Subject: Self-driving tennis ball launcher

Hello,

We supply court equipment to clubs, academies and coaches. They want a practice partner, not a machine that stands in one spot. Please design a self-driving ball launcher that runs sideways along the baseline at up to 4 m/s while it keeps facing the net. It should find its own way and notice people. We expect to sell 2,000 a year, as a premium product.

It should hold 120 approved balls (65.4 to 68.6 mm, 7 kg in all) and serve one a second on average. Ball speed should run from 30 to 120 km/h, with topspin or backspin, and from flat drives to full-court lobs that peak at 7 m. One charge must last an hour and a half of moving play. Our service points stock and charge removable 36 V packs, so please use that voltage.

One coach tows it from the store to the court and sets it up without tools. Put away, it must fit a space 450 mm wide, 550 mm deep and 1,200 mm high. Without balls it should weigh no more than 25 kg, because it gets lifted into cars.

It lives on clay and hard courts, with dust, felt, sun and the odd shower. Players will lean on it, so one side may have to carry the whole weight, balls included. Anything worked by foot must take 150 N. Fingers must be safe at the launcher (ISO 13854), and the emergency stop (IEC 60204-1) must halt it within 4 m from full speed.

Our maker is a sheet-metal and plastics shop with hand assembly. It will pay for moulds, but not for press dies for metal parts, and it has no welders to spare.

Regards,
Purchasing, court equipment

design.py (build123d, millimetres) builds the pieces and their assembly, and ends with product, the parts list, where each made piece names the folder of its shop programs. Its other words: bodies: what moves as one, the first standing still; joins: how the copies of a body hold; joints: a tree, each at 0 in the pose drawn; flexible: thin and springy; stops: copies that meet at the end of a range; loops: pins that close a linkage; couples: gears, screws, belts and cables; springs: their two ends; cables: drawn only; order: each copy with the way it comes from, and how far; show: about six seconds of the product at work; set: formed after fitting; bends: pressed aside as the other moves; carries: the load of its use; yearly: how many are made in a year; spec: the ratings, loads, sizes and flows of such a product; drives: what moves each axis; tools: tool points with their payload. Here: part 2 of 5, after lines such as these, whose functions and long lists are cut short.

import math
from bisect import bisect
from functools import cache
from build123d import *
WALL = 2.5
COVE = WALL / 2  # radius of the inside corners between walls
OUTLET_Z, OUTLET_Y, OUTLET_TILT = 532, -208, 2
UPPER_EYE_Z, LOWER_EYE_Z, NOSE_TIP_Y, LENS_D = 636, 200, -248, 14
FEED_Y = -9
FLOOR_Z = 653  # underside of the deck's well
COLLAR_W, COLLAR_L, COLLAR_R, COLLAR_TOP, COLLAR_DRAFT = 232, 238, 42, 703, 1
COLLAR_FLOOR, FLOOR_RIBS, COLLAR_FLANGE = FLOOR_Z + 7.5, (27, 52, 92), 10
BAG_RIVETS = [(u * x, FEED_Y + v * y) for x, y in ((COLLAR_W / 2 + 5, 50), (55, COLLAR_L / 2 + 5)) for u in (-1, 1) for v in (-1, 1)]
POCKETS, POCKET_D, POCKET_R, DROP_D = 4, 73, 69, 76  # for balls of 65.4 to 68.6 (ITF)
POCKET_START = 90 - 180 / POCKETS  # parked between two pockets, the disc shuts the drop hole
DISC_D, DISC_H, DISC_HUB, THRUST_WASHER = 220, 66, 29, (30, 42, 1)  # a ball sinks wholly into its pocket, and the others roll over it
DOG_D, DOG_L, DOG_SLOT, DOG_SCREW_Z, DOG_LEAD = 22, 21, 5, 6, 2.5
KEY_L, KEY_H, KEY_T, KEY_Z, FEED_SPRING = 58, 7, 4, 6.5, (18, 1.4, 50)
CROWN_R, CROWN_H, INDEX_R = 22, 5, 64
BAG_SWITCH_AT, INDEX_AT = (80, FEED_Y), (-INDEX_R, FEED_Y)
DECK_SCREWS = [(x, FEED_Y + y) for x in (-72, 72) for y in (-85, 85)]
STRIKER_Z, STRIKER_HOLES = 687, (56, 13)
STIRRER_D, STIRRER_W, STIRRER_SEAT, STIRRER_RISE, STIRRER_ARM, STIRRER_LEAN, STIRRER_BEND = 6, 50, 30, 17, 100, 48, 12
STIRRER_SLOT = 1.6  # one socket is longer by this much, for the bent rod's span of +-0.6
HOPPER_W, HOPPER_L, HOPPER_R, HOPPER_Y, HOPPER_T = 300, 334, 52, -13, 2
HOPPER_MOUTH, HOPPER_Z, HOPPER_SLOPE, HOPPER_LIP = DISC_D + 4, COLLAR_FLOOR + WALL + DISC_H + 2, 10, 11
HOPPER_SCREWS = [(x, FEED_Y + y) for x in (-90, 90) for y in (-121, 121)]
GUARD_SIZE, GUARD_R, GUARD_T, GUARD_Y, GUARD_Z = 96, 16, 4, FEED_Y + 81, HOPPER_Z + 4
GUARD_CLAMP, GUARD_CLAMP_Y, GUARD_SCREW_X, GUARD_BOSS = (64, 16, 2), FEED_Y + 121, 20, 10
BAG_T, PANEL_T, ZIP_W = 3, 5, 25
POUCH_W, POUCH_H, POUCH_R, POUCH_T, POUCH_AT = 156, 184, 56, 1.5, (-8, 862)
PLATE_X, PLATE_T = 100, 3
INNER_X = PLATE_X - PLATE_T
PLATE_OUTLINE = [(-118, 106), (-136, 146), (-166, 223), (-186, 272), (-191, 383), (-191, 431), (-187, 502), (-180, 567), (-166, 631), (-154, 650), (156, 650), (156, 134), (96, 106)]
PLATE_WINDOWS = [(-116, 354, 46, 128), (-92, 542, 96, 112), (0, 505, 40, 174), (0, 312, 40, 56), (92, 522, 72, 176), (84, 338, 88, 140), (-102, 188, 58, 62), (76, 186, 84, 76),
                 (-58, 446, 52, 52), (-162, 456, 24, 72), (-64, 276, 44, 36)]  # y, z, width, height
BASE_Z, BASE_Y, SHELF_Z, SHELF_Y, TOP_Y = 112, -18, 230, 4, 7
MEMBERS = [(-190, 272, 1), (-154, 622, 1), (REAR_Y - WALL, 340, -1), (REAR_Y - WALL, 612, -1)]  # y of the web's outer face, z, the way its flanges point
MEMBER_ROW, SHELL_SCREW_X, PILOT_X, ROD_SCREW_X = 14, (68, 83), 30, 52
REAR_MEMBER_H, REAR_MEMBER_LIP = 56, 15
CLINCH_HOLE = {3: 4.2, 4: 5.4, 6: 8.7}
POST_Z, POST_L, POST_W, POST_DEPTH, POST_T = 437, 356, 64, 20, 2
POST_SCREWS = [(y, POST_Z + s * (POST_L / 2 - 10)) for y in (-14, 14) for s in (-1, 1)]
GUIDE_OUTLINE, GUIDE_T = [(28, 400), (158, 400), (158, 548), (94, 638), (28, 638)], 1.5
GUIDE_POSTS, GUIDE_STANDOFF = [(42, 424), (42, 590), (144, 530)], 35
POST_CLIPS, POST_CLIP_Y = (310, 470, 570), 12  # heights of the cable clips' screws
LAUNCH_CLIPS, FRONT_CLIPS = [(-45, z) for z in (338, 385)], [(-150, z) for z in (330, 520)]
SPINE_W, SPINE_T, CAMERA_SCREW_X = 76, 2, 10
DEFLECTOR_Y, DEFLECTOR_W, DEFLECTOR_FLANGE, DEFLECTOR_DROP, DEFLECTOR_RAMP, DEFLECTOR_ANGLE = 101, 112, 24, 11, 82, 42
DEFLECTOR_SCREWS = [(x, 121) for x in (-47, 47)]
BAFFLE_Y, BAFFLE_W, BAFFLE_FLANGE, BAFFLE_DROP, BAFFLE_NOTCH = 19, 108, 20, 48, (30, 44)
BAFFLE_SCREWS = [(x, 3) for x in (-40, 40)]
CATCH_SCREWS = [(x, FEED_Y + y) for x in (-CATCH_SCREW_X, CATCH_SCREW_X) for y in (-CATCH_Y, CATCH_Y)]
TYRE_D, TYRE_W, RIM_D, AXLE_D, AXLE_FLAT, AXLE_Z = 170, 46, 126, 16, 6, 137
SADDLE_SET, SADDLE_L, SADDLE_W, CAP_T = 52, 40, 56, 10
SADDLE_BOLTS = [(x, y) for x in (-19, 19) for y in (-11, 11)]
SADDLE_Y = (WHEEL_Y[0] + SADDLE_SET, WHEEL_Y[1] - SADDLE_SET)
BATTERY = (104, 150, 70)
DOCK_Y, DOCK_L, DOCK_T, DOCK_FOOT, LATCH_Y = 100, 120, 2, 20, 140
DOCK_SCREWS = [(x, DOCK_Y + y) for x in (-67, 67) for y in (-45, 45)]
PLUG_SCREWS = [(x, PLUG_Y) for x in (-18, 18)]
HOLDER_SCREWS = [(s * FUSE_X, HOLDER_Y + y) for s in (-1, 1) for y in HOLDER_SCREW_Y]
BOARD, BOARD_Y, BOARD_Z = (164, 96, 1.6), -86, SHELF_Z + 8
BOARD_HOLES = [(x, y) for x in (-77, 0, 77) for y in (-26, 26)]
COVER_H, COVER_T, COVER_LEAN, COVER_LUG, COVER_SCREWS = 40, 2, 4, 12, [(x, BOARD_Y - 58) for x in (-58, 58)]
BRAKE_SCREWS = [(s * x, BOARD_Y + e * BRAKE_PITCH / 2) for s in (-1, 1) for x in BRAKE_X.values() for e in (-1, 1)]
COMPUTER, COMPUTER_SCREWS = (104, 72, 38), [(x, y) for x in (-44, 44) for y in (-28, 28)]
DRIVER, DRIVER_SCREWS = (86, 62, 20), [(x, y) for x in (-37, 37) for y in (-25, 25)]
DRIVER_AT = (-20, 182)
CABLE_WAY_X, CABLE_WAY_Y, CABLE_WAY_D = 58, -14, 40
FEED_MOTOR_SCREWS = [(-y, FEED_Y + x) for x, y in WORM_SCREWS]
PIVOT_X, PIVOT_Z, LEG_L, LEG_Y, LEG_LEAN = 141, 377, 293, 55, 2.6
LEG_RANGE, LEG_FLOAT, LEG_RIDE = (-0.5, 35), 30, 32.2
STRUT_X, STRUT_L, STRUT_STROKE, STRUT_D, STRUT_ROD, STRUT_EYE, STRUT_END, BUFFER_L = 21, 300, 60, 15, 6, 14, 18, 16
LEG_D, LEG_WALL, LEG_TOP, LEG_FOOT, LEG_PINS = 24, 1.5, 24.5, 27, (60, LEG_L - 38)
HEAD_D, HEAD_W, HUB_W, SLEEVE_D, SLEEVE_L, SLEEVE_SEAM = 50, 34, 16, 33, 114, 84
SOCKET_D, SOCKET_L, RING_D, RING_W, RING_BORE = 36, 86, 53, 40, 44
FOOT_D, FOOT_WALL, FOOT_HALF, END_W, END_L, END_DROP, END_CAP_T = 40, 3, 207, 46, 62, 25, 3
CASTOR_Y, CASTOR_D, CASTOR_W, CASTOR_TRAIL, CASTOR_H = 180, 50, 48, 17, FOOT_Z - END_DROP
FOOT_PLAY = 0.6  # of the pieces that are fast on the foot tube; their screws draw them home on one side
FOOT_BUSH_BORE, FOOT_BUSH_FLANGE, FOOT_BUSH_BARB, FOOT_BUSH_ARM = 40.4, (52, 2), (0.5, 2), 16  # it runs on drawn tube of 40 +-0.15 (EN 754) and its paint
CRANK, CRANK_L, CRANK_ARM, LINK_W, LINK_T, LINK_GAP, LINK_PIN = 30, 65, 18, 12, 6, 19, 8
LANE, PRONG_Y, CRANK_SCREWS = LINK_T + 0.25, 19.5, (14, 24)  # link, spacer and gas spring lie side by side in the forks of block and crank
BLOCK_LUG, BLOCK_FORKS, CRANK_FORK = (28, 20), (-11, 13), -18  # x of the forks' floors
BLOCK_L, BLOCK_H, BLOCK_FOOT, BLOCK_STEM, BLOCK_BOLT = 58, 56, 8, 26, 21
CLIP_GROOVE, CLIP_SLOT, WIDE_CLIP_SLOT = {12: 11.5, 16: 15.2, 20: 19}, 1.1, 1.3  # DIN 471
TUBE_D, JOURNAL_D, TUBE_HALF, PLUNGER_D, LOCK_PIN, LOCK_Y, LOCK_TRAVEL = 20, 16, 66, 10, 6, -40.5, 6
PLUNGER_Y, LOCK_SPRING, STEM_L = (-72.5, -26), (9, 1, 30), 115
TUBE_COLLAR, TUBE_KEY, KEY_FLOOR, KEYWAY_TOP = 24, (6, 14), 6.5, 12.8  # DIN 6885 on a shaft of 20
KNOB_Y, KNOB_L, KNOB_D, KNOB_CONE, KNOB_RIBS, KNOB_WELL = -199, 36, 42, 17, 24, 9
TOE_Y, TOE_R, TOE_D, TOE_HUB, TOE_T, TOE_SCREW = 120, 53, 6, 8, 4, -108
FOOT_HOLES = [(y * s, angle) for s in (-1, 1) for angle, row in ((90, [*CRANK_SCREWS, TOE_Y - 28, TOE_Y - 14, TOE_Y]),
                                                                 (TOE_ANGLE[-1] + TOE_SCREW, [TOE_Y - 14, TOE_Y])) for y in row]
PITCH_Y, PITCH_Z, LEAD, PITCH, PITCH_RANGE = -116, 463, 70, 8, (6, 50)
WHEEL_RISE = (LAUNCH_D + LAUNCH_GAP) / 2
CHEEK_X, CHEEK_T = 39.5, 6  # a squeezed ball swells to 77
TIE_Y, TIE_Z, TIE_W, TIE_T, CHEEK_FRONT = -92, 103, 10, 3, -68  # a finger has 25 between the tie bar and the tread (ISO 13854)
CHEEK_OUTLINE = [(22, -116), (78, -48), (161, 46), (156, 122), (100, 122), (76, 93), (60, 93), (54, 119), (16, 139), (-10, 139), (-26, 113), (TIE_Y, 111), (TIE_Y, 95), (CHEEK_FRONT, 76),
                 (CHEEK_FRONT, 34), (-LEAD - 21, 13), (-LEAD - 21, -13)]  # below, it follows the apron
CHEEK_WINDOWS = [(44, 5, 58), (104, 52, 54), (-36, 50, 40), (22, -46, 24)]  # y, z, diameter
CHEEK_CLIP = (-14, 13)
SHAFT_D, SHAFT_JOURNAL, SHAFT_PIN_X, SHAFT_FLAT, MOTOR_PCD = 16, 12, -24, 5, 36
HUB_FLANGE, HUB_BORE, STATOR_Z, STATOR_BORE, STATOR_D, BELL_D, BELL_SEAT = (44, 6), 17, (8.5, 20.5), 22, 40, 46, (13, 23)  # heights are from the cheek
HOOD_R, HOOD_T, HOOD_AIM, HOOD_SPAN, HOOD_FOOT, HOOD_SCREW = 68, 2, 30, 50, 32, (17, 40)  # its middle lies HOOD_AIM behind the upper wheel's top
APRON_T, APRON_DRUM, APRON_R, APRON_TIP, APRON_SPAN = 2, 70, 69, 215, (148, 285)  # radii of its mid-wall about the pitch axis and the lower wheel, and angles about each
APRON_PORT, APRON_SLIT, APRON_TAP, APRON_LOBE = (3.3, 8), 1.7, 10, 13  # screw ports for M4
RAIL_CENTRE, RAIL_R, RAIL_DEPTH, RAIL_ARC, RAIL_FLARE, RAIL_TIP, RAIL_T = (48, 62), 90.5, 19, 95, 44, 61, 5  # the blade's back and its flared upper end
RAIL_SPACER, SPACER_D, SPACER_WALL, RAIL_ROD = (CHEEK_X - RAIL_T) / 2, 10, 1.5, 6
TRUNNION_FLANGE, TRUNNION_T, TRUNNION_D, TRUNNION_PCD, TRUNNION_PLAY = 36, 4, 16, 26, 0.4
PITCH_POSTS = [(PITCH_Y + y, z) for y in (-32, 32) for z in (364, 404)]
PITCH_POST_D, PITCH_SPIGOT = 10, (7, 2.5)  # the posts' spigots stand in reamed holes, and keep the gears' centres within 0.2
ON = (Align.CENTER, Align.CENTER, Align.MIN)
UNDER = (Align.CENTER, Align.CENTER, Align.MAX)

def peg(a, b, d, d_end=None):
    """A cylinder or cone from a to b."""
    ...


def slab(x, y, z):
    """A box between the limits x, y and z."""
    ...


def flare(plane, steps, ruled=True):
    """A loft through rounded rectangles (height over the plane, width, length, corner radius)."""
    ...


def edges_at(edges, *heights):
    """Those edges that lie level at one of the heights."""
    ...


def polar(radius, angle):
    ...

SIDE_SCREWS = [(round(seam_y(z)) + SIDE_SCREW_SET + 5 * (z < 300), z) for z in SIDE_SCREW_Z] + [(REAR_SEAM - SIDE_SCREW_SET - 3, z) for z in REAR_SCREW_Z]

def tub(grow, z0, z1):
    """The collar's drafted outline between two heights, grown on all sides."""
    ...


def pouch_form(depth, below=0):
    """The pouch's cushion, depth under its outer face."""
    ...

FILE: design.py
def make_pouch():
    with BuildPart() as pouch:  # a mesh pocket for a racket's head or a bottle
        add(pouch_form(0))
        add(pouch_form(POUCH_T, 2), mode=Mode.SUBTRACT)
    return pouch.part


def collar_wall(end):
    """The collar's outer face at the middle of a striker; end is -1 at the front and 1 at the rear."""
    lean = math.tan(math.radians(COLLAR_DRAFT))
    return Plane((0, FEED_Y + end * (COLLAR_L / 2 - (COLLAR_TOP - STRIKER_Z) * lean), STRIKER_Z), x_dir=(-end, 0, 0), z_dir=(0, end, -lean))


def collar_moulding():
    floor, middle = COLLAR_FLOOR + WALL, Plane((0, FEED_Y, COLLAR_FLOOR))
    with BuildPart() as collar:
        add(tub(0, FLOOR_Z + WALL, COLLAR_TOP))
        with BuildSketch(Plane.XY.offset(COLLAR_TOP)):  # the band is glued and riveted on this flange
            with Locations((0, FEED_Y)):
                RectangleRounded(COLLAR_W + 2 * COLLAR_FLANGE, COLLAR_L + 2 * COLLAR_FLANGE, COLLAR_R + COLLAR_FLANGE)
            with Locations(*BAG_RIVETS, *HOPPER_SCREWS):
                Circle(1.65, mode=Mode.SUBTRACT)
        extrude(amount=-WALL)
        fillet(edges_at(collar.edges(Select.NEW), COLLAR_TOP - WALL), COVE)
        add(tub(-WALL, floor, COLLAR_TOP + 1), mode=Mode.SUBTRACT)
        add(flare(Plane((0, FEED_Y, 0)), [(z, COLLAR_W - s, COLLAR_L - s, COLLAR_R - s / 2) for z, s in ((FLOOR_Z, 6), (COLLAR_FLOOR, 6.4))]), mode=Mode.SUBTRACT)
        fillet(edges_at(collar.edges(), COLLAR_FLOOR, floor), COVE)
        with Locations(middle):  # ribs stand on the deck, and carry the floor and the balls
            drop = FLOOR_Z + WALL - COLLAR_FLOOR
            for r, at in (*((r, 0) for r in FLOOR_RIBS), (DROP_D / 2 + 2, POCKET_R)):
                add(turned((r - 0.85, 0), (r - 0.7, drop), (r + 0.7, drop), (r + 0.85, 0)).moved(Pos(0, at)))
            for angle in range(45, 360, 90):
                add(flare(Plane.XY.rotated((0, 0, angle)).shift_origin((*polar(FLOOR_RIBS[0] + 37, angle), 0)), [(drop, 74, 1.4, 0.3), (0, 74.3, 1.7, 0.3)]))
            add([peg((0, POCKET_R, drop), (0, POCKET_R, 0), DROP_D + 2.6, DROP_D + 2.3), peg((0, 0, 0), (0, 0, WALL), DISC_HUB + 0.3),
                 peg((0, POCKET_R, 0), (0, POCKET_R, WALL), DROP_D)], mode=Mode.SUBTRACT)
        with BuildPart(mode=Mode.PRIVATE) as crown:  # off the robot, the key drops into it and keeps the disc parked
            add(turned((CROWN_R, 0), (CROWN_R + 2.2, 0), (CROWN_R + 2, CROWN_H), (CROWN_R + 0.2, CROWN_H)))
            for angle in (POCKET_START, POCKET_START + 90):
                with BuildSketch(Plane((0, 0, 0), x_dir=(*polar(1, angle + 90), 0), z_dir=(*polar(1, angle), 0))):
                    half = [(KEY_T / 2 + 0.2, 1.5), (KEY_T / 2 + 0.3, CROWN_H - 1.5), (KEY_T / 2 + 2.5, CROWN_H + 0.1)]
                    Polygon(*half, *[(-x, z) for x, z in half[::-1]], align=None)
                extrude(amount=CROWN_R + 3, both=True, mode=Mode.SUBTRACT)
        add(crown.part.moved(Pos(0, FEED_Y, floor)))
        with Locations((*BAG_SWITCH_AT, COLLAR_FLOOR)):  # seat of the magnet that shuts the bag switch
            Cylinder(4.6, 2.5, align=UNDER)
            Cylinder(3.1, 2.5, align=UNDER, mode=Mode.SUBTRACT)
    return collar.part


def make_collar():
    with BuildPart() as collar:
        add(collar_moulding())
        with Locations(collar_wall(-1), collar_wall(1)):
            with GridLocations(*STRIKER_HOLES, 2, 2):
                Hole(1.7, WALL + 1)
    return collar.part


POCKET_SPOTS = [polar(POCKET_R, POCKET_START + 360 * k / POCKETS) for k in range(POCKETS)]
MAGNET_SPOTS = [polar(INDEX_R, 360 * k / POCKETS) for k in range(POCKETS)]
STIRRER_SPOTS = [(0, s * STIRRER_W / 2) for s in (-1, 1)]
SPRING_CEILING = DISC_H - WALL


def make_feed_disc():
    """Its z = 0 is the collar's floor."""
    hub, bore, pocket, under, seat = DISC_HUB / 2, DOG_D / 2, POCKET_D / 2, DISC_H - 1, DISC_H - STIRRER_SEAT
    with BuildPart() as disc:
        with BuildSketch(Plane.XY.offset(DISC_H)):
            Circle(DISC_D / 2)
        extrude(amount=-WALL)
        with Locations(*POCKET_SPOTS):
            add(turned((0, 2), (pocket + 1.6, 2), (pocket + 2.8, under), (0, under)))
        add(turned((0, -6), (hub - 0.2, -6), (hub + 0.45, under), (0, under)))
        add(turned((19.4, THRUST_WASHER[2]), (20.9, THRUST_WASHER[2]), (21.5, under), (18.8, under)))  # this skirt runs on the thrust washer
        with Locations(*MAGNET_SPOTS):  # a magnet between each two pockets tells where the disc parks
            add(turned((3.1, 2), (5, 2), (8.5, under), (0, under), (0, 5), (3.1, 5)))
        fillet([edge for edge in edges_at(disc.edges(), DISC_H - WALL) if edge.radius < POCKET_D], COVE)
        with Locations(*POCKET_SPOTS):
            add(turned((0, 2), (pocket, 2), (pocket + 0.6, DISC_H - 4), (pocket + 2.5, DISC_H), (0, DISC_H)), mode=Mode.SUBTRACT)
        with Locations(*MAGNET_SPOTS):
            add(turned((0, 7), (3.2, 7), (6.5, DISC_H), (0, DISC_H)), mode=Mode.SUBTRACT)
        with Locations(*STIRRER_SPOTS):
            add(peg((0, 0, seat - WALL), (0, 0, under), STIRRER_D + 4.6, STIRRER_D + 5.2))
        for spot, slot in zip(STIRRER_SPOTS, (0, STIRRER_SLOT)):  # the round socket places the stirrer, the long one clocks it, and epoxy fills both
            for z, d in ((seat, STIRRER_D + 0.2), (DISC_H, STIRRER_D + 0.75)):
                with BuildSketch(Plane((*spot, z))):
                    SlotOverall(d + slot, d, rotation=90) if slot else Circle(d / 2)
            loft(mode=Mode.SUBTRACT)
        add(turned((0, -6), (bore + 1.5, -6), (bore + 0.6, -5), (bore, SPRING_CEILING - 2), (FEED_SPRING[0] / 2 + 0.3, SPRING_CEILING), (0, SPRING_CEILING)), mode=Mode.SUBTRACT)
        add(flare(Plane.XY.rotated((0, 0, POCKET_START)), [(-6, 44, KEY_T + 0.7, 0.3), (KEY_Z + KEY_H + DOG_SLOT + 0.5, 44, KEY_T + 0.2, 0.3)]), mode=Mode.SUBTRACT)
    return disc.part


def make_stirrer():
    """A hairpin that leans out over the disc, whose face is its z = 0. It sweeps through the balls above the mouth, and breaks their arches."""
    half, lean = STIRRER_W / 2, Vector(0, 0, 1).rotate(Axis.Y, STIRRER_LEAN)
    knee = lambda s: Vector(0, s * half, STIRRER_RISE)
    with BuildPart() as stirrer:
        with BuildLine() as path:
            legs = [FilletPolyline((0, s * half, -STIRRER_SEAT), knee(s), knee(s) + lean * (STIRRER_ARM - half), radius=STIRRER_BEND) for s in (-1, 1)]
            ThreePointArc(legs[0] @ 1, knee(0) + lean * STIRRER_ARM, legs[1] @ 1)
        with BuildSketch(Plane((0, -half, -STIRRER_SEAT))):
            Circle(STIRRER_D / 2)
        sweep(path=path.wire())
    return stirrer.part


HOPPER_FOOT, HOPPER_REACH = HOPPER_Z - HOPPER_LIP, 300
GUARD_SCREWS = [(s * GUARD_SCREW_X, GUARD_CLAMP_Y) for s in (-1, 1)]


def hopper_z(x, y):
    return HOPPER_Z + (math.hypot(x, y - FEED_Y) - HOPPER_MOUTH / 2) * math.tan(math.radians(HOPPER_SLOPE))


def hopper_mound(depth, foot=HOPPER_FOOT):
    """All that lies under the hopper's floor and the guard's pad, depth under their face."""
    mouth = lambda z: (HOPPER_MOUTH / 2 + depth + (z - HOPPER_Z) / 50, z)
    under = lambda inner, outer: turned(mouth(foot), (HOPPER_REACH, foot), (HOPPER_REACH, outer - depth), (*mouth(inner - depth), 1.5 * HOPPER_T - depth)).moved(Pos(0, FEED_Y))
    pad = flare(Plane((0, FEED_Y + HOPPER_MOUTH / 2, 0)), [(z - depth, GUARD_SIZE + w - 2 * depth, 80, 1) for z, w in ((HOPPER_Z - 5, 10), (GUARD_Z + 1, 0))])
    return under(HOPPER_Z, hopper_z(HOPPER_REACH, FEED_Y)).fuse(under(GUARD_Z, GUARD_Z) & pad).clean()


def make_hopper_floor():
    """A funnel that fills the bag from wall to wall, and leads every ball onto the disc. Four legs stand on the collar's flange."""
    sole = COLLAR_TOP + BAG_T
    with BuildPart() as floor:
        with BuildSketch(Plane((0, HOPPER_Y, HOPPER_FOOT))):
            RectangleRounded(HOPPER_W, HOPPER_L, HOPPER_R)
        extrude(amount=50)
        add(hopper_mound(0), mode=Mode.INTERSECT)
        add(hopper_mound(HOPPER_T), mode=Mode.SUBTRACT)
        for x, y in HOPPER_SCREWS:
            top = hopper_z(x, y)
            add(peg((x, y, sole), (x, y, top - HOPPER_T / 2), 7.6, 9.2))
            fillet(floor.edges(Select.NEW), HOPPER_T / 2)
            add([peg((x, y, sole), (x, y, top), 2.3), peg((x, y, sole + 9), (x, y, top + 1), 4.2, 5.2)], mode=Mode.SUBTRACT)
        for x, y in GUARD_SCREWS:
            add(peg((x, y, GUARD_Z - GUARD_BOSS), (x, y, GUARD_Z - HOPPER_T / 2), 6.1, 6.4))
            fillet(floor.edges(Select.NEW), HOPPER_T / 2)
            add(peg((x, y, GUARD_Z - GUARD_BOSS), (x, y, GUARD_Z), 2.3), mode=Mode.SUBTRACT)
    return floor.part


def make_disc_ring():
    with BuildPart() as ring:  # it keeps the disc in the bag
        Cylinder(DISC_HUB / 2 + 5, 3, align=ON)
        Cylinder(DISC_HUB / 2 - 0.1, 3, align=ON, mode=Mode.SUBTRACT)
    return ring.part


def make_feed_key():
    """It slides in the disc's hub. When the bag is put on, the dog lifts it out of the crown; it rides on the dog until a slot comes, and drops in."""
    with BuildPart() as key:
        with BuildSketch() as flat:
            Rectangle(KEY_L, KEY_H, align=(Align.CENTER, Align.MIN))
            Rectangle(FEED_SPRING[0] - 2 * FEED_SPRING[1] - 0.8, KEY_H + 8, align=(Align.CENTER, Align.MIN))  # the spring's guide
            fillet([v for v in flat.vertices() if v.Y > KEY_H + 1 or abs(v.X) > KEY_L / 2 - 1], 1.5)
        extrude(amount=KEY_T)
    return key.part


def coil(outer, wire, length):
    return turned((outer / 2 - wire, 0), (outer / 2, 0), (outer / 2, length), (outer / 2 - wire, length))


def make_feed_spring():
    return coil(*FEED_SPRING)


def make_feed_dog():
    r = DOG_D / 2
    with BuildPart() as dog:  # it has a slot for each pocket, so that the bag goes on at any angle of the disc
        add(turned((4, 0), (r, 0), (r, DOG_L - DOG_LEAD), (r - DOG_LEAD, DOG_L), (4, DOG_L)))
        with Locations((0, 0, DOG_L)):
            with PolarLocations(0, 2, 45, 180):
                Box(2 * DOG_D, DOG_SLOT, DOG_SLOT, align=UNDER, mode=Mode.SUBTRACT)
        add(peg((0, 0, DOG_SCREW_Z), (0, DOG_D, DOG_SCREW_Z), 4), mode=Mode.SUBTRACT)
    return dog.part


def strip(width, t, flats, bends):
    """A bent strip: it starts at the origin along x, its underside on z = 0; bends are angles, upward if positive, at an inner radius of t."""
    spot, heading, sides = Vector(0, 0, t / 2), Vector(1, 0, 0), ([], [])
    for flat, angle in zip(flats, [*bends, 0]):
        up = Vector(-heading.Z, 0, heading.X)
        end = spot + heading * flat
        centre = end + up * math.copysign(1.5 * t, angle)
        for side, s in zip(sides, (-t / 2, t / 2)):
            side.append(Edge.make_line(spot + up * s, end + up * s))
            if angle:
                side.append(Edge.make_three_point_arc(*(centre + (end + up * s - centre).rotate(Axis.Y, -angle * k / 2) for k in range(3))))
        spot, heading = centre + (end - centre).rotate(Axis.Y, -angle), heading.rotate(Axis.Y, -angle)
    ends = [Edge.make_line(sides[0][k] @ u, sides[1][k] @ u) for k, u in ((0, 0), (-1, 1))]
    return Solid.extrude(Face(Wire([*sides[0], *sides[1], *ends])).moved(Pos(0, -width / 2, 0)), (0, width, 0))


def drill_sheet(part, holes, t):
    """A sheet with holes (x, y, diameter) through the face that lies on z = 0."""
    with BuildPart() as sheet:
        add(part)
        with BuildSketch():
            for x, y, d in holes:
                with Locations((x, y)):
                    Circle(d / 2)
        extrude(amount=t, mode=Mode.SUBTRACT)
    return sheet.part


GUARD_HOLES = [(x, y - GUARD_Y, 4) for x, y in GUARD_SCREWS]


def make_feed_guard():
    """A rubber flap over the drop hole. It wipes loose balls off the pocket that passes under it, and gives way to one that stands proud."""
    with BuildPart() as flap:
        with BuildSketch():
            RectangleRounded(GUARD_SIZE, GUARD_SIZE, GUARD_R)
        extrude(amount=GUARD_T)
    return drill_sheet(flap.part, GUARD_HOLES, GUARD_T)


def make_guard_clamp():
    with BuildPart() as clamp:
        with BuildSketch():
            RectangleRounded(*GUARD_CLAMP[:2], 7)
        extrude(amount=GUARD_CLAMP[2])
    return drill_sheet(clamp.part, [(x, 0, 3.3) for x, _ in GUARD_SCREWS], GUARD_CLAMP[2])

# ---------------------------------------------------------------- frame

def pan_holes(spots, d, y=0):
    return [(u, v - y, d) for u, v in spots]


ROWS = (-MEMBER_ROW, MEMBER_ROW)
CABLE_WAYS = [(s * CABLE_WAY_X, CABLE_WAY_Y) for s in (-1, 1)]
BASE_T, NUT_HOLE = 5, CLINCH_HOLE[4]
# Channels between the side plates: thickness, length, flange height, (y, height) of the flanges' clinch nuts, holes in the web,
# and (y, height, diameter) of the flanges' room for the tips of the side shells' screws
PANS = {
    "Base pan": (BASE_T, 224, 36, [(y, 26) for y in (-92, 92)],
                 pan_holes([(x, at + y) for at in SADDLE_Y for x, y in SADDLE_BOLTS], CLINCH_HOLE[6], BASE_Y) + pan_holes(COMPUTER_SCREWS, 3.6) + pan_holes([(x, y) for x in (-70, 70) for y in (-80, 80)], 11)
                 + [(0, 0, 56), (-64, 0, 24), (64, 0, 24)], [(-112, 36, 24)]),
    "Shelf": (2, 312, 26, [(y - SHELF_Y, 17) for y in (-115, 0, 110)],
              pan_holes(DOCK_SCREWS, NUT_HOLE, SHELF_Y) + pan_holes(PLUG_SCREWS + HOLDER_SCREWS, 3.4, SHELF_Y) + pan_holes(BOARD_HOLES, 4.2, SHELF_Y - BOARD_Y) + pan_holes(CABLE_WAYS, CABLE_WAY_D + 0.1, SHELF_Y)
              + pan_holes([(0, 62), (0, 126)], 54, SHELF_Y) + pan_holes(BRAKE_SCREWS + COVER_SCREWS, CLINCH_HOLE[3], SHELF_Y)),
    "Top plate": (2, 246, 26, [(y, 17) for y in (-100, -TOP_Y, 100)],
                  pan_holes(DECK_SCREWS, NUT_HOLE, TOP_Y) + pan_holes(FEED_MOTOR_SCREWS + DEFLECTOR_SCREWS + BAFFLE_SCREWS, 4.5, TOP_Y) + pan_holes(CATCH_SCREWS[1::2], 8, TOP_Y)
                  + pan_holes([(0, FEED_Y)], 14, TOP_Y) + pan_holes([(0, FEED_Y + POCKET_R)], DROP_D, TOP_Y) + [(-x, y - TOP_Y, 8.3) for x, y in (BAG_SWITCH_AT, INDEX_AT)]),
    "Cross member": (2, 48, 34, [(y, 24) for y in (-13, 13)],
                     [(s * x, y, d) for s in (-1, 1) for y in ROWS for x, d in (*[(x, 3.9) for x in SHELL_SCREW_X], (PILOT_X, NUT_HOLE), (CAMERA_SCREW_X, 3.4))], [(y, 17, 4.2) for y in (-7, 7)]),
    "Rear member": (2, REAR_MEMBER_H - 12, 34, [(y, 24) for y in (-13, 13)], [(s * x, y, NUT_HOLE) for s in (-1, 1) for x, y in ((ROD_SCREW_X, 0), (PILOT_X, MEMBER_ROW))]),
}
PAN_PLACES = [("Base pan", Pos(0, BASE_Y, BASE_Z)), ("Shelf", Pos(0, SHELF_Y, SHELF_Z - 2)), ("Top plate", Pos(0, TOP_Y, FLOOR_Z) * Rot(0, 180, 0)),
              *[("Cross member" if way > 0 else "Rear member", Plane((0, y, z), x_dir=(1 if way > 0 or z > OUTLET_Z else -1, 0, 0), z_dir=(0, way, 0)).location) for y, z, way in MEMBERS]]


def flange_spots(name, place):
    """Where a channel is screwed to the side plates: y, z."""
    return [tuple((place * Pos(0, y, h)).position)[1:] for y, h in PANS[name][3]]


def bend_radius(t):
    return t if t <= 3 else 1.5 * t


def pan(half, t, length, flange, nuts, holes, reliefs=()):
    with BuildPart() as channel:
        with BuildSketch(Plane.XZ) as section:
            with Locations((0, flange)):
                RectangleRounded(2 * half, 2 * flange, bend_radius(t) + t)
                RectangleRounded(2 * (half - t), 2 * (flange - t), bend_radius(t), mode=Mode.SUBTRACT)
                Rectangle(3 * half, 2 * flange, align=(Align.CENTER, Align.MIN), mode=Mode.SUBTRACT)
        extrude(amount=length / 2, both=True)
        for y, height, d in (*((*nut, NUT_HOLE) for nut in nuts), *reliefs):
            add(peg((-half, y, height), (half, y, height), d), mode=Mode.SUBTRACT)
    return drill_sheet(channel.part, holes, t) if holes else channel.part


def make_base_pan():
    return pan(INNER_X, *PANS["Base pan"])


def make_shelf():
    return pan(INNER_X, *PANS["Shelf"])


def make_top_plate():
    return pan(INNER_X, *PANS["Top plate"])


def make_cross_member():
    return pan(INNER_X, *PANS["Cross member"])


REAR_LIPS = (REAR_MEMBER_H / 2, PANS["Rear member"][0], 2 * INNER_X - 12, REAR_MEMBER_LIP)


def make_rear_member():
    """A tray whose long lips take the pull of the trolley handle."""
    t, length, flange, nuts, holes = PANS["Rear member"]
    with BuildPart() as tray:
        add(pan(INNER_X, t, length, flange, nuts, []))
        add(pan(*REAR_LIPS, [], []), rotation=(0, 0, 90))
    return drill_sheet(tray.part, holes, t)


BLOCK_BOLTS = [(y * PRONG_Y, PIVOT_Z + z * BLOCK_BOLT) for y in (-1, 1) for z in (-1, 1)]
BUSH_SEAT = 14  # flanged bush 12 x 14
POST = (POST_T, POST_L, POST_DEPTH, [], pan_holes(BLOCK_BOLTS, CLINCH_HOLE[6], POST_Z) + pan_holes(POST_SCREWS, NUT_HOLE, POST_Z) + pan_holes([(POST_CLIP_Y, z) for z in POST_CLIPS], 4.5, POST_Z))


def make_leg_post():
    """Behind a side plate, it leads the outrigger's moment to the shelf and the top plate."""
    return pan(POST_W / 2, *POST)


def make_ball_guide():
    """One on each side keeps a falling ball between the launcher's cheeks. Its x and y are the robot's y and z."""
    with BuildPart() as guide:
        with BuildSketch() as flat:
            Polygon(*GUIDE_OUTLINE, align=None)
            fillet(flat.vertices(), 8)
            with Locations((72, 510), (114, 490)):
                SlotOverall(140, 28, rotation=90, mode=Mode.SUBTRACT)
        extrude(amount=GUIDE_T)
    return drill_sheet(guide.part, pan_holes(GUIDE_POSTS, 4.5), GUIDE_T)


def make_side_plate():
    """Its x and y are the robot's y and z."""
    with BuildPart() as plate:
        with BuildSketch() as flat:
            Polygon(*PLATE_OUTLINE[::-1], align=None)
            fillet([v for v in flat.vertices() if v.X > 0 or v.Y < 110], 6)
            for y, z, w, h in PLATE_WINDOWS:
                with Locations((y, z)):
                    RectangleRounded(w, h, 5 if w < 48 else 14, mode=Mode.SUBTRACT)
        extrude(amount=PLATE_T)
    screws = [spot for name, place in PAN_PLACES for spot in flange_spots(name, place)] + GUIDE_POSTS + POST_SCREWS + LAUNCH_CLIPS + FRONT_CLIPS
    drivers = [(DRIVER_AT[0] + u, DRIVER_AT[1] + v) for u, v in DRIVER_SCREWS]
    holes = pan_holes(screws, 4.5) + pan_holes(drivers, 3.4) + pan_holes(SIDE_SCREWS, 2.3) + pan_holes(BLOCK_BOLTS, 6.6) + pan_holes(PITCH_POSTS, PITCH_SPIGOT[0]) + [(PITCH_Y, PITCH_Z, BUSH_SEAT)]
    return drill_sheet(plate.part, holes, PLATE_T)


def make_camera_spine():
    """It hangs from the lower front member; its origin is that member's middle."""
    eye = LOWER_EYE_Z - MEMBERS[0][1]
    with BuildPart() as spine:
        with BuildSketch() as flat:
            Polygon((-20, eye - 12), (20, eye - 12), (SPINE_W / 2, -24), (SPINE_W / 2, 22), (-SPINE_W / 2, 22), (-SPINE_W / 2, -24), align=None)
            fillet(flat.vertices(), 4)
        extrude(amount=SPINE_T)
    return drill_sheet(spine.part, [(s * PILOT_X, y, 4.5) for s in (-1, 1) for y in ROWS] + [(s * CAMERA_SCREW_X, eye, 3.4) for s in (-1, 1)], SPINE_T)


def make_axle_saddle():
    rise = AXLE_Z - BASE_Z - BASE_T
    with BuildPart() as saddle:
        with BuildSketch(Plane.XZ):
            with Locations((0, -rise)):
                Rectangle(SADDLE_W, rise + AXLE_FLAT - 1, align=(Align.CENTER, Align.MIN))
            Circle(AXLE_D / 2, mode=Mode.SUBTRACT)
            Rectangle(AXLE_D, AXLE_D, align=(Align.CENTER, Align.MIN), mode=Mode.SUBTRACT)
        extrude(amount=SADDLE_L / 2, both=True)
        with Locations(*SADDLE_BOLTS):
            Hole(3.3)
    return saddle.part


def make_axle_cap():
    with BuildPart() as cap:  # it bears on the axle's flat, and takes the motor's torque; its screws are drawn to 6 N m
        with BuildSketch():
            Rectangle(SADDLE_W, SADDLE_L)
        extrude(amount=CAP_T)
    return drill_sheet(cap.part, pan_holes(SADDLE_BOLTS, 6.6), CAP_T)


DOCK_W, DOCK_H = BATTERY[0] + 1, BATTERY[2] + 0.5
DOCK = dict(width=DOCK_L, t=DOCK_T, flats=[DOCK_FOOT, DOCK_H - 3 * DOCK_T, DOCK_W - 2 * DOCK_T, DOCK_H - 3 * DOCK_T, DOCK_FOOT], bends=[90, -90, -90, 90])
DOCK_START = -DOCK_W / 2 - 2 * DOCK_T - DOCK_FOOT
DOCK_HOLES = [(x - DOCK_START, y - DOCK_Y, 4.5) for x, y in DOCK_SCREWS]
LATCH_SLOT = (26, 14)


def make_battery_dock():
    with BuildPart() as dock:
        add(drill_sheet(strip(**DOCK), DOCK_HOLES, DOCK_T))
        with BuildSketch(Plane((-DOCK_START, LATCH_Y - DOCK_Y, DOCK_H))):
            RectangleRounded(*LATCH_SLOT, 1)
        extrude(amount=DOCK_T, mode=Mode.SUBTRACT)
    return dock.part


DEFLECTOR = dict(width=DEFLECTOR_W, t=2, flats=[DEFLECTOR_FLANGE, DEFLECTOR_DROP, DEFLECTOR_RAMP], bends=[90, DEFLECTOR_ANGLE])
DEFLECTOR_END = DEFLECTOR_Y + 4 + DEFLECTOR_FLANGE
DEFLECTOR_HOLES = [(DEFLECTOR_END - y, x, NUT_HOLE) for x, y in DEFLECTOR_SCREWS]
SENSOR_D, SENSOR_DOWN = 8, 24  # M8 barrel; from the top of the ramp


def ramp_plane():
    """The ball's side of the deflector's ramp at the sensor, in the deflector's coordinates; z points through the sheet."""
    a, t = math.radians(DEFLECTOR_ANGLE), DEFLECTOR["t"]
    out, down = Vector(math.cos(a), 0, math.sin(a)), Vector(-math.sin(a), 0, math.cos(a))
    return Plane(Vector(DEFLECTOR_FLANGE, 0, 2 * t + DEFLECTOR_DROP) + out * (2 * t) + down * SENSOR_DOWN, x_dir=(0, 1, 0), z_dir=-out)


def make_ball_deflector():
    with BuildPart() as deflector:
        add(drill_sheet(strip(**DEFLECTOR), DEFLECTOR_HOLES, DEFLECTOR["t"]))
        with Locations(ramp_plane()):
            Hole(SENSOR_D / 2 + 0.15, 3)
    return deflector.part


BAFFLE = dict(width=BAFFLE_W, t=2, flats=[BAFFLE_FLANGE, BAFFLE_DROP], bends=[90])
BAFFLE_START = BAFFLE_Y - 4 - BAFFLE_FLANGE
BAFFLE_HOLES = [(y - BAFFLE_START, x, NUT_HOLE) for x, y in BAFFLE_SCREWS]


def make_ball_baffle():
    """It keeps a bouncing ball from passing over the upper wheel; its notch clears the feed motor."""
    with BuildPart() as baffle:
        add(drill_sheet(strip(**BAFFLE), BAFFLE_HOLES, BAFFLE["t"]))
        with BuildSketch():
            RectangleRounded(*BAFFLE_NOTCH, 2)
        extrude(amount=BAFFLE["t"], mode=Mode.SUBTRACT)
    return baffle.part


def make_control_board():
    with BuildPart() as board:
        Box(*BOARD, align=ON)
        with Locations(*BOARD_HOLES):
            Hole(1.6)
    return board.part


COVER_DROP = BOARD_Z + BOARD[2] + COVER_H - SHELF_Z


def cover_body(grow, bottom=-COVER_DROP):
    """The room under the board's cover, grown on all sides, and on past its open rear. Its z = 0 is the cover's ceiling."""
    size = lambda z: 2 * grow + 1 - 2 * z * math.tan(math.radians(1))
    body = flare(Plane((0, BOARD[1] / 2, 0)), [(z, BOARD[0] + size(z), 2 * BOARD[1] + size(z), 1 + size(z) / 2) for z in (bottom, grow)])
    return body.fillet(COVER_T / 2 + grow, edges_at(body.edges(), grow))


def behind_cover(lap=0.0):
    edge = Plane((0, BOARD[1] / 2 + COVER_T - lap, 0), x_dir=(1, 0, 0), z_dir=(0, *polar(1, COVER_LEAN)))
    return edge * slab((-150, 150), (-150, 150), (0, 150))


def make_board_cover():
    """It keeps water, clay, felt and stray balls off the board. It slides on from the front, under the launcher, and all leads leave at its open rear."""
    lugs = [(x, y - BOARD_Y) for x, y in COVER_SCREWS]
    with BuildPart() as cover:
        add(cover_body(COVER_T))
        with BuildSketch(Plane.XY.offset(-COVER_DROP)):
            for x, y in lugs:
                SlotCenterPoint((x, y + COVER_LUG / 2), (x, y), COVER_LUG)
            with Locations(*lugs):
                Circle(1.7, mode=Mode.SUBTRACT)
        extrude(amount=COVER_T)
        add([cover_body(0, -COVER_DROP - 1), behind_cover()], mode=Mode.SUBTRACT)
    return cover.part


# ---------------------------------------------------------------- outriggers

def turned(*profile):
    """A solid of revolution about z from corners (radius, z); a third size rounds that corner."""
    with BuildPart() as part:
        with BuildSketch(Plane.XZ) as section:
            Polygon(*[corner[:2] for corner in profile], align=None)
            for r, z, rounding in (corner for corner in profile if len(corner) > 2):
                fillet(section.vertices().sort_by_distance((r, z, 0))[0], rounding)
        revolve(axis=Axis.Z)
    return part.part


def fork(x0, x1):
    return slab((x0, x1), (-BLOCK_H, BLOCK_H), (-LINK_GAP / 2, LINK_GAP / 2))


def make_pivot_block():
    """Its origin is the leg's pivot, x points outward."""
    back = PLATE_X - PIVOT_X
    with BuildPart() as block:
        with BuildSketch() as section:
            with Locations((back, 0)):
                Rectangle(BLOCK_FOOT, BLOCK_H, align=(Align.MIN, Align.CENTER))
                Rectangle(-back, BLOCK_STEM, align=(Align.MIN, Align.CENTER))
            Circle(TUBE_D / 2 + 4.5)
            RectangleRounded(*BLOCK_LUG, 4, align=(Align.MIN, Align.CENTER))  # it carries the gas spring
            fillet([v for v in section.vertices() if abs(v.X - back - BLOCK_FOOT) < 0.1], 2)
        extrude(amount=BLOCK_L / 2, both=True)
        Hole(TUBE_D / 2)
        add(slab((-KEYWAY_TOP, 0), (-TUBE_KEY[0] / 2, TUBE_KEY[0] / 2), (-BLOCK_L, BLOCK_L)), mode=Mode.SUBTRACT)
        with Locations((-CRANK, 0), (STRUT_X, 0)):
            Hole(LINK_PIN / 2)
        with Locations(Plane.YZ.offset(back)):
            with GridLocations(2 * BLOCK_BOLT, 2 * PRONG_Y, 2, 2):
                Hole(3.3, BLOCK_FOOT + 1)
        add([fork(back, BLOCK_FORKS[0]), fork(BLOCK_FORKS[1], 2 * STRUT_X)], mode=Mode.SUBTRACT)
        add([peg((x, 0, PRONG_Y), (x, BLOCK_H, PRONG_Y), 4) for x in (-CRANK, STRUT_X)], mode=Mode.SUBTRACT)  # a set screw on each pin
    return block.part


SHOULDER = LEG_Y - HUB_W / 2 - 0.2
CLIP_AT = LEG_Y + HUB_W / 2 + 0.2
SPRING_FLOOR = PLUNGER_Y[1] + LOCK_SPRING[2]
TUBE_FIT, JOURNAL_FIT, PLUNGER_FIT = TUBE_D - 0.05, JOURNAL_D - 0.04, PLUNGER_D - 0.06  # close, running, sliding
BLOCK_CLIP = -BLOCK_L / 2 - 0.05
LOCK_SLOT, LOCK_SEAT, PLUNGER_TAP, PLUNGER_DRILL = LOCK_PIN + 0.1, LOCK_PIN - 0.02, 11, 15


def make_pivot_tube():
    """Its z is the robot's y. The block lies between its collar and a circlip, and the key clocks the lock's slot to the stop pin."""
    journal, body, collar = JOURNAL_FIT / 2, TUBE_FIT / 2, TUBE_COLLAR / 2
    end = lambda r, s: [(r, s * (SHOULDER - 1)), (r - 0.5, s * SHOULDER), (journal, s * SHOULDER), (journal, s * (TUBE_HALF - 0.5)), (journal - 0.5, s * TUBE_HALF)]
    with BuildPart() as tube:
        add(turned((0, SPRING_FLOOR), (PLUNGER_D / 2, SPRING_FLOOR), (PLUNGER_D / 2, -TUBE_HALF), *end(body, -1)[::-1], (body, BLOCK_L / 2), (collar, BLOCK_L / 2), *end(collar, 1), (0, TUBE_HALF)))
        for z, d, width in ((CLIP_AT, JOURNAL_D, CLIP_SLOT), (-CLIP_AT - CLIP_SLOT, JOURNAL_D, CLIP_SLOT), (BLOCK_CLIP - WIDE_CLIP_SLOT, TUBE_D, WIDE_CLIP_SLOT)):
            add(make_ring(CLIP_GROOVE[d], 2 * d, width).moved(Pos(0, 0, z)), mode=Mode.SUBTRACT)
        with BuildSketch(Plane.YZ):
            with Locations((0, LOCK_Y + LOCK_TRAVEL / 2)):
                SlotOverall(LOCK_TRAVEL + LOCK_SLOT, LOCK_SLOT, rotation=90)
        extrude(amount=TUBE_D, both=True, mode=Mode.SUBTRACT)
        with BuildSketch(Plane.YZ.offset(KEY_FLOOR)):
            with Locations((0, PRONG_Y)):
                SlotOverall(*TUBE_KEY[::-1], rotation=90)
        extrude(amount=TUBE_KEY[0], mode=Mode.SUBTRACT)
    return tube.part


def make_lock_plunger():
    r, (front, rear) = PLUNGER_FIT / 2, PLUNGER_Y
    thread, floor = front + PLUNGER_TAP, front + PLUNGER_DRILL
    with BuildPart() as plunger:
        add(turned((0, floor), (2.1, floor), (2.1, thread), (2.5, thread), (2.5, front), (r - 0.5, front), (r, front + 0.5), (r, rear - 0.5), (r - 0.5, rear), (0, rear)))
        with Locations(Plane((0, 0, LOCK_Y), z_dir=(1, 0, 0))):
            Hole(LOCK_SEAT / 2)
    return plunger.part


STEM_AF = 8


def make_knob_stem():
    with BuildPart() as stem:
        with BuildSketch():
            RegularPolygon(STEM_AF / 2, 6, major_radius=False)
        extrude(amount=STEM_L)
        for end, way in ((0, 1), (STEM_L, -1)):
            add([peg((0, 0, end), (0, 0, end + way * depth), d) for d, depth in ((5, PLUNGER_TAP), (4.2, PLUNGER_DRILL))], mode=Mode.SUBTRACT)
    return stem.part


def make_lock_spring():
    return coil(*LOCK_SPRING)


def knob_moulding(depth):
    top = KNOB_L - depth
    return turned((0, -bool(depth)), (KNOB_D / 2 - depth, -bool(depth)), (KNOB_D / 2 - 0.4 - depth, KNOB_L - KNOB_CONE), (14.5 - 0.8 * depth, top), (8.5 + 0.8 * depth, top), (8 + 0.8 * depth, top - KNOB_WELL), (0, top - KNOB_WELL))


def make_knob():
    with BuildPart() as rib:
        for z, reach, width in ((KNOB_L - KNOB_CONE + 0.5, KNOB_D / 2 - 0.7, 3.4), (KNOB_L - 0.5, 16.4, 2)):
            with BuildSketch(Plane.XY.offset(z)):
                with Locations((reach - 2, 0)):
                    Ellipse(2, width / 2)
        loft()
    with BuildPart() as knob:
        add(knob_moulding(0))
        with PolarLocations(0, KNOB_RIBS):
            add(rib.part)
        add(knob_moulding(WALL), mode=Mode.SUBTRACT)
        Hole(2.75)
    return knob.part


GATE_PAD = ((-5.5, 5.5), (-1.3, 1.3))  # the flat where a die casting's gate is trimmed


def leg_head_casting(core=False):
    """The pivot is z, the leg runs along -y, and x points outward. As cast, its bores are cored small."""
    half, rim = HEAD_W / 2, HEAD_D / 2
    dowel = (180 - LEG_LEAN - LEG_RANGE[1] + 0.3, 180 - LEG_LEAN - LEG_RANGE[0] - 0.3)
    with BuildPart() as head:
        add(turned((0, -half), (rim - 0.5, -half), (rim, 0), (rim - 0.5, half), (0, half)))
        add(slab((0, rim + 0.1), *GATE_PAD))
        with BuildSketch():  # sleeve
            r = SLEEVE_D / 2
            Polygon((0, -15), (0, -SLEEVE_L), (r - 0.8, -SLEEVE_L), (r, 0.8 - SLEEVE_L), (r, -SLEEVE_SEAM - 0.6), (r - 0.5, -SLEEVE_SEAM), (r, 0.6 - SLEEVE_SEAM), (r, -15), align=None)
        revolve(axis=Axis.Y)
        with BuildSketch():  # two lugs meet the stop pin at the ends of the swing
            with BuildLine():
                arc = CenterArc((0, 0), CRANK + 2, dowel[0] - 24, dowel[1] - dowel[0] + 48)
                Polyline(arc @ 0, (0, 0), arc @ 1)
            make_face()
            with BuildLine() as way:
                CenterArc((0, 0), CRANK, dowel[0], dowel[1] - dowel[0])
            SlotArc(way.edge(), LINK_PIN + 0.4, mode=Mode.SUBTRACT)
        extrude(amount=2.9, both=True)
        for s in (-1, 1):
            hole = 8.6 if core else 9
            add(turned((0, 0), (hole - 0.25 * core, 0), (hole, s * HUB_W / 2), (12.5, s * HUB_W / 2), (12.8, s * 2.2), (rim - 4.8, s * 2.2), (rim - 4.1, s * (half + 1)), (0, s * (half + 1))), mode=Mode.SUBTRACT)
            floor = LEG_Y + LOCK_Y - LOCK_PIN / 2 - 0.5
            for swing in (0, LEG_FLOAT, LEG_RANGE[1] + 1):  # notches for the lock pin: one folded, and two that make a wide one, spread
                angle = LEG_LEAN + swing
                with BuildSketch(Plane((0, 0, 0), x_dir=(*polar(1, 90 - angle), 0), z_dir=(*polar(1, -angle), 0))):
                    flank = [(LOCK_PIN / 2 + w, s * z) for w, z in ((0, floor), (0.25, half - 0.8), (2.05, half + 1))]
                    Polygon(*flank, *[(-x, z) for x, z in flank[::-1]], align=None)
                extrude(amount=rim + 2, both=True, mode=Mode.SUBTRACT)
        add(peg((0, -SLEEVE_L, 0), (0, -LEG_TOP, 0), *((LEG_D - 0.4, LEG_D - 2.2) if core else (LEG_D + 0.1,))), mode=Mode.SUBTRACT)
        add(peg((0, -SLEEVE_L, 0), (0, 2 - SLEEVE_L, 0), LEG_D + 2, LEG_D - 2), mode=Mode.SUBTRACT)  # lead-in
    return head.part


def make_leg_head():
    with BuildPart() as head:
        add(leg_head_casting())
        with Locations((0, -LEG_PINS[0], 0)):
            Hole(2.5)
    return head.part


def make_leg_tube():
    """Its z runs down the leg from the pivot. It stops on the floors of head and socket, and the pins' holes are drilled through them together, in one jig."""
    with BuildPart() as tube:
        add(turned((LEG_D / 2 - LEG_WALL, LEG_TOP), (LEG_D / 2, LEG_TOP), (LEG_D / 2, LEG_L - LEG_FOOT), (LEG_D / 2 - LEG_WALL, LEG_L - LEG_FOOT)))
        with Locations(*[Plane((0, 0, z), z_dir=(0, 1, 0)) for z in LEG_PINS]):
            Hole(2.5)
    return tube.part


def socket_core():
    """The hollow of the socket's sleeve, whose two flutes keep the wall even under the lugs."""
    lead_in = peg((0, SOCKET_L, 0), (0, SOCKET_L - 2, 0), LEG_D + 2, LEG_D - 2)
    return peg((0, SOCKET_L, 0), (0, 12, 0), LEG_D - 0.4, LEG_D - 1.8).fuse(flare(Plane.ZX, [(12, 29.6, 11, 4), (SOCKET_L, 31.2, 12.6, 4.8)])).fuse(lead_in)


def leg_socket_casting(core=False):
    """The foot's axis is z, and the leg runs along y. As cast, its bores are cored small."""
    half, r = RING_W / 2, SOCKET_D / 2
    with BuildPart() as socket:
        add(turned((0, -half), (RING_D / 2 - 0.55, -half), (RING_D / 2, 0), (RING_D / 2 - 0.55, half), (0, half)))
        add(slab(GATE_PAD[0], (-RING_D / 2 - 0.1, 0), GATE_PAD[1]))
        with BuildSketch():
            Polygon((0, 0), (r, 0), (r, SOCKET_L - 1.5), (r - 1.5, SOCKET_L), (0, SOCKET_L), align=None)
        revolve(axis=Axis.Y)
        for s in (-1, 1):  # the stepped lug round the cross pin
            face = Plane((0, LEG_L - LEG_PINS[1], 0), z_dir=(0, 0, s), x_dir=(1, 0, 0))
            add(flare(face, [(12, 21, 9.6, 1.5), (half + 1, 20.2, 8.8, 1.5)]))
            add(flare(face.shift_origin((0, RING_D / 2 + 2.6, 0)), [(12, 20.4, 13, 1.5), (half - 0.7, 19.8, 12.4, 1.5)]))
        bore = RING_BORE / 2
        add(turned((0, -half - 2), (bore - 0.25 * core, -half - 2), (bore - 0.7 * core, 0), (bore - 0.25 * core, half + 2), (0, half + 2)), mode=Mode.SUBTRACT)
        add(socket_core(), mode=Mode.SUBTRACT)
        if not core:
            add(peg((0, SOCKET_L, 0), (0, LEG_FOOT, 0), LEG_D + 0.1), mode=Mode.SUBTRACT)
    return socket.part


def make_leg_socket():
    with BuildPart() as socket:
        add(leg_socket_casting())
        with Locations((0, LEG_L - LEG_PINS[1], 0)):
            Hole(2.5)
    return socket.part


FOOT_BUSH_END = -RING_W - FOOT_BUSH_BARB[1]


def foot_bush_slits():
    return [flare(Plane.XY.rotated((0, 0, angle)), [(FOOT_BUSH_END, RING_D, 2.6, 0.2), (FOOT_BUSH_END + FOOT_BUSH_ARM, RING_D - 1, 2, 0.2)]) for angle in (45, 135)]


def make_foot_bush():
    """It snaps into the socket's ring, and the tube then keeps its barbs from giving way. The crank runs against its inner end."""
    bore, seat, (flange, t), barb = FOOT_BUSH_BORE / 2, RING_BORE / 2 - 0.05, FOOT_BUSH_FLANGE, RING_BORE / 2 + FOOT_BUSH_BARB[0]
    with BuildPart() as bush:
        add(turned((bore, -RING_W / 2), (bore + 0.2, FOOT_BUSH_END), (seat - 0.3, FOOT_BUSH_END), (barb, -RING_W - 0.5), (barb, -RING_W - 0.2), (seat, -RING_W - 0.15), (seat, 0),
                   (flange / 2, 0.15), (flange / 2, t), (bore + 0.8, t), (bore + 0.2, t - 0.6)))
        add(foot_bush_slits(), mode=Mode.SUBTRACT)
    return bush.part


def make_foot_tube():
    """Its z is the foot's axis, y points up and x outward."""
    with BuildPart() as tube:
        Cylinder(FOOT_D / 2, 2 * FOOT_HALF)
        Cylinder(FOOT_D / 2 - FOOT_WALL, 2 * FOOT_HALF, mode=Mode.SUBTRACT)
        add([peg((0, 0, z), (*polar(FOOT_D, angle), z), 2.3) for z, angle in FOOT_HOLES], mode=Mode.SUBTRACT)
        add([peg((0, 0, z), (0, -FOOT_D, z), 8.5) for z in (-CASTOR_Y, CASTOR_Y)], mode=Mode.SUBTRACT)
    return tube.part


def make_foot_crank():
    with BuildPart() as crank:
        with BuildSketch():
            Circle(FOOT_D / 2 + 3.5)
            SlotCenterPoint((-CRANK / 2, 0), (-CRANK, 0), CRANK_ARM)
            with Locations((0, -FOOT_PLAY / 2)):
                Circle((FOOT_D + FOOT_PLAY) / 2, mode=Mode.SUBTRACT)
        extrude(amount=CRANK_L / 2, both=True)
        with Locations((-CRANK, 0)):
            Hole(LINK_PIN / 2)
        add(fork(-2 * CRANK, CRANK_FORK), mode=Mode.SUBTRACT)
        add([peg((0, 0, s * z), (0, FOOT_D, s * z), 3.2) for z in CRANK_SCREWS for s in (-1, 1)], mode=Mode.SUBTRACT)
        add(peg((-CRANK, 0, PRONG_Y), (-CRANK, CRANK_ARM, PRONG_Y), 4), mode=Mode.SUBTRACT)
    return crank.part


def make_foot_link():
    """With the leg it makes a parallelogram, which keeps the castors upright."""
    with BuildPart() as link:
        with BuildSketch() as flat:
            with Locations((0, 0), (0, -LEG_L)):
                Circle(CRANK_ARM / 2)
            Rectangle(LINK_W, LEG_L, align=(Align.CENTER, Align.MAX))
            fillet([v for v in flat.vertices() if abs(abs(v.X) - LINK_W / 2) < 0.01], 6)
        extrude(amount=LINK_T)
    return drill_sheet(link.part, [(0, y, LINK_PIN + 0.1) for y in (0, -LEG_L)], LINK_T)


def end_outline():
    with BuildSketch() as outline:
        Circle(END_W / 2)
        Rectangle(END_W, END_DROP, align=(Align.CENTER, Align.MAX))
        fillet(outline.vertices().group_by(Axis.Y)[0], 2)
    return outline.sketch


END_STEM = CASTOR_Y - FOOT_HALF + END_L


def make_foot_end():
    with BuildPart() as end:
        extrude(end_outline(), END_L)
        with Locations((0, FOOT_PLAY / 2)):
            Hole((FOOT_D + FOOT_PLAY) / 2)
        add(peg((0, 0, END_STEM), (0, -FOOT_D, END_STEM), 8.5), mode=Mode.SUBTRACT)
    return end.part


def make_foot_cap():
    with BuildPart() as cap:
        extrude(end_outline(), END_CAP_T)
        chamfer(cap.edges().group_by(Axis.Z)[-1], 1.5)
        add(turned((17.2, END_CAP_T - 0.8), (18.3, END_CAP_T - 0.8), (18.5, END_CAP_T), (17, END_CAP_T)), mode=Mode.SUBTRACT)
        bore = FOOT_D / 2 - FOOT_WALL
        add(turned((bore - 2.4, 0), (bore - 2.2, -8), (bore - 0.8, -8), (bore - 0.46, -7), (bore - 0.35, 0)))
    return cap.part


NUT_H, NUT_L = 13, 24


def make_castor_nut():
    with BuildPart() as nut:  # it lies in the foot tube, and the castor's stem draws it down
        with BuildSketch() as section:
            Circle(FOOT_D / 2 - FOOT_WALL)
            with Locations((0, NUT_H + FOOT_WALL - FOOT_D / 2)):
                Rectangle(24, FOOT_D, align=(Align.CENTER, Align.MAX), mode=Mode.INTERSECT)
        extrude(amount=NUT_L / 2, both=True)
        with Locations(Plane.XZ):
            Hole(4)
    return nut.part

def toe_lever_moulding():
    ring, bore, half = FOOT_D / 2 + 3, (FOOT_D + FOOT_PLAY) / 2, TOE_HUB / 2
    with BuildPart() as lever:
        add(turned((0, -half), (ring - 0.1, -half), (ring, 0), (ring - 0.1, half), (0, half)))
        with Locations(polar(-FOOT_PLAY / 2, TOE_SCREW)):
            add(turned((0, -half), (bore + 0.08, -half), (bore, 0), (bore + 0.08, half), (0, half)), mode=Mode.SUBTRACT)
        with BuildSketch():
            SlotCenterPoint((TOE_R / 2, 0), (TOE_R, 0), 12)
            Circle(ring - 1, mode=Mode.SUBTRACT)
            with Locations((TOE_R, 0)):
                Circle(1.7, mode=Mode.SUBTRACT)
        extrude(amount=TOE_T / 2, both=True)
    return lever.part


def make_toe_lever():
    with BuildPart() as lever:
        add(toe_lever_moulding())
        add(peg((0, 0, 0), (*polar(FOOT_D, TOE_SCREW), 0), 3.2), mode=Mode.SUBTRACT)
    return lever.part


TOE_HALF = TOE_Y - TOE_T / 2


def make_toe_bar():
    """The toe pushes the leg out by this bar."""
    with BuildPart() as bar:
        Cylinder(TOE_D / 2, 2 * TOE_HALF)
        for s in (-1, 1):
            add(turned((0, s * TOE_HALF), (1.5, s * TOE_HALF), (1.5, s * (TOE_HALF - 8)), (1.25, s * (TOE_HALF - 8)), (1.25, s * (TOE_HALF - 11)), (0, s * (TOE_HALF - 11))), mode=Mode.SUBTRACT)
    return bar.part


# ---------------------------------------------------------------- launcher. In its flat pieces x points to the rear and y up

def rail_point(radius, angle, along=0):
    """A point about the rail's centre, at an angle from its lowest point, and so far on along the tangent."""
    return tuple(Vector(RAIL_CENTRE) + polar(radius, angle - 90) + polar(along, angle))[:2]


def lower_point(radius, angle):
    """A point about the lower wheel."""
    return tuple(Vector(0, -WHEEL_RISE) + polar(radius, angle))[:2]


def apron_arcs():
    """The apron's mid-wall from its tip: a drum about the pitch axis, and on from where they cross, a hood round the lower wheel."""
    span = math.hypot(LEAD, WHEEL_RISE)
    corner = lambda a, b: math.degrees(math.acos((a * a + span * span - b * b) / (2 * a * span)))
    slant = math.degrees(math.atan2(WHEEL_RISE, LEAD))
    drum, hood = 360 - slant - corner(APRON_DRUM, APRON_R), 180 - slant + corner(APRON_R, APRON_DRUM)
    return [Edge.make_circle(APRON_DRUM, Plane((-LEAD, 0, 0)), APRON_TIP, drum), Edge.make_circle(APRON_R, Plane((0, -WHEEL_RISE, 0)), hood, APRON_SPAN[1])]


APRON_PORTS = [((-90, -48), 270), (lower_point(APRON_R + 3, 264), 264)]  # middle, and the way that its slit opens
APRON_SCREWS = [spot for spot, _ in APRON_PORTS]
RAIL_RODS = [rail_point(RAIL_R + 11.5, *spot) for spot in ((14,), (RAIL_ARC - 11,), (RAIL_ARC, RAIL_FLARE - 4))]
TRUNNION_SCREWS = [polar(TRUNNION_PCD / 2, 120 * k) for k in range(3)]
CHEEK_TAPS = [(x - LEAD, y) for x, y in TRUNNION_SCREWS]
MOTOR_SCREWS = [polar(MOTOR_PCD / 2, 90 * k + 45) for k in range(4)]
HOOD_TAPS = [tuple(Vector(s * HOOD_SCREW[0], HOOD_SCREW[1]).rotate(Axis.Z, -HOOD_AIM) + Vector(0, WHEEL_RISE))[:2] for s in (-1, 1)]
# Each wheel runs in two 6901: the flanged one in the motor cheek locates it, and the other floats in its seat.
# The seats and the holes of the rail's fitted screws are reamed in one jig, which keeps the two cheeks' seats in line.
BEARING_D, BEARING_W, BEARING_SEAT, BEARING_FLANGE = 24, 6, 24.02, (26.5, 1.5)


def cheek(holes=()):
    with BuildPart() as plate:
        with BuildSketch() as flat:
            drum, hood = apron_arcs()
            with BuildLine():
                add([drum, hood])
                Polyline(hood @ 1, *CHEEK_OUTLINE, drum @ 0)
            make_face()
            fillet([v for v in flat.vertices() if v.X > CHEEK_FRONT + 1 and (round(v.X), round(v.Y)) in CHEEK_OUTLINE], 10)
            with Locations(APRON_SCREWS[1]):
                Circle(APRON_LOBE / 2)
        extrude(amount=CHEEK_T)
        add([peg((TIE_Y, TIE_Z, CHEEK_T / 2), (TIE_Y + depth, TIE_Z, CHEEK_T / 2), d) for d, depth in ((3, 8), (2.5, 10))], mode=Mode.SUBTRACT)
    seats = [(0, s * WHEEL_RISE, BEARING_SEAT) for s in (-1, 1)]
    return drill_sheet(plate.part, [*CHEEK_WINDOWS, *pan_holes(RAIL_RODS, RAIL_ROD), *pan_holes(CHEEK_TAPS + HOOD_TAPS, 4), *pan_holes(APRON_SCREWS, 4.5), *seats, *holes], CHEEK_T)


HUB_SCREWS = [(x, y + s * WHEEL_RISE) for s in (-1, 1) for x, y in MOTOR_SCREWS]


def make_motor_cheek():
    return cheek([(*CHEEK_CLIP, 4), *pan_holes(HUB_SCREWS, 4.5)])


def make_bearing_cheek():
    return cheek()


HUB_RECESS, HUB_FIT, HUB_SHOULDER = (21, 4), STATOR_BORE - 0.04, 26


def make_stator_hub():
    """It stands on the motor cheek, centred by the bearing's flange, which it clamps."""
    (flange, t), (pilot, deep), (recess, floor), (foot, top), post = HUB_FLANGE, BEARING_FLANGE, HUB_RECESS, STATOR_Z, HUB_FIT / 2
    with BuildPart() as hub:
        add(turned((pilot / 2 + 0.51, 0), (flange / 2, 0), (flange / 2, t), (HUB_SHOULDER / 2, t), (HUB_SHOULDER / 2, foot), (post, foot), (post, top - 0.5), (post - 0.5, top),
                   (HUB_BORE / 2, top), (HUB_BORE / 2, floor), (recess / 2, floor), (recess / 2, deep), (pilot / 2 + 0.01, deep), (pilot / 2 + 0.01, 0.5)))
        with Locations(*MOTOR_SCREWS):
            Hole(2, t)
    return hub.part


HOOD_OUTLINE = [(HOOD_SCREW[0] + 8, HOOD_FOOT), polar(HOOD_R, 90 - HOOD_SPAN), polar(HOOD_R + 50, 90 - HOOD_SPAN)]


def hood_half(y):
    return CHEEK_X + CHEEK_T + (60 - y) * math.tan(math.radians(0.55))


def hood_room(grow):
    """The room under the wheel's hood, grown on all sides. Its z is the wheel's axis, and its sides lean by half a degree."""
    with BuildPart() as room:
        Cylinder(HOOD_R + grow, 4 * CHEEK_X)
        with BuildSketch(Plane.YZ):
            Polygon(*[(y, s * (hood_half(y) + grow)) for y, s in ((0, -1), (80, -1), (80, 1), (0, 1))], align=None)
        extrude(amount=80, both=True, mode=Mode.INTERSECT)
        fillet(room.edges().filter_by(GeomType.ELLIPSE), HOOD_T / 2 + grow)
    return room.part
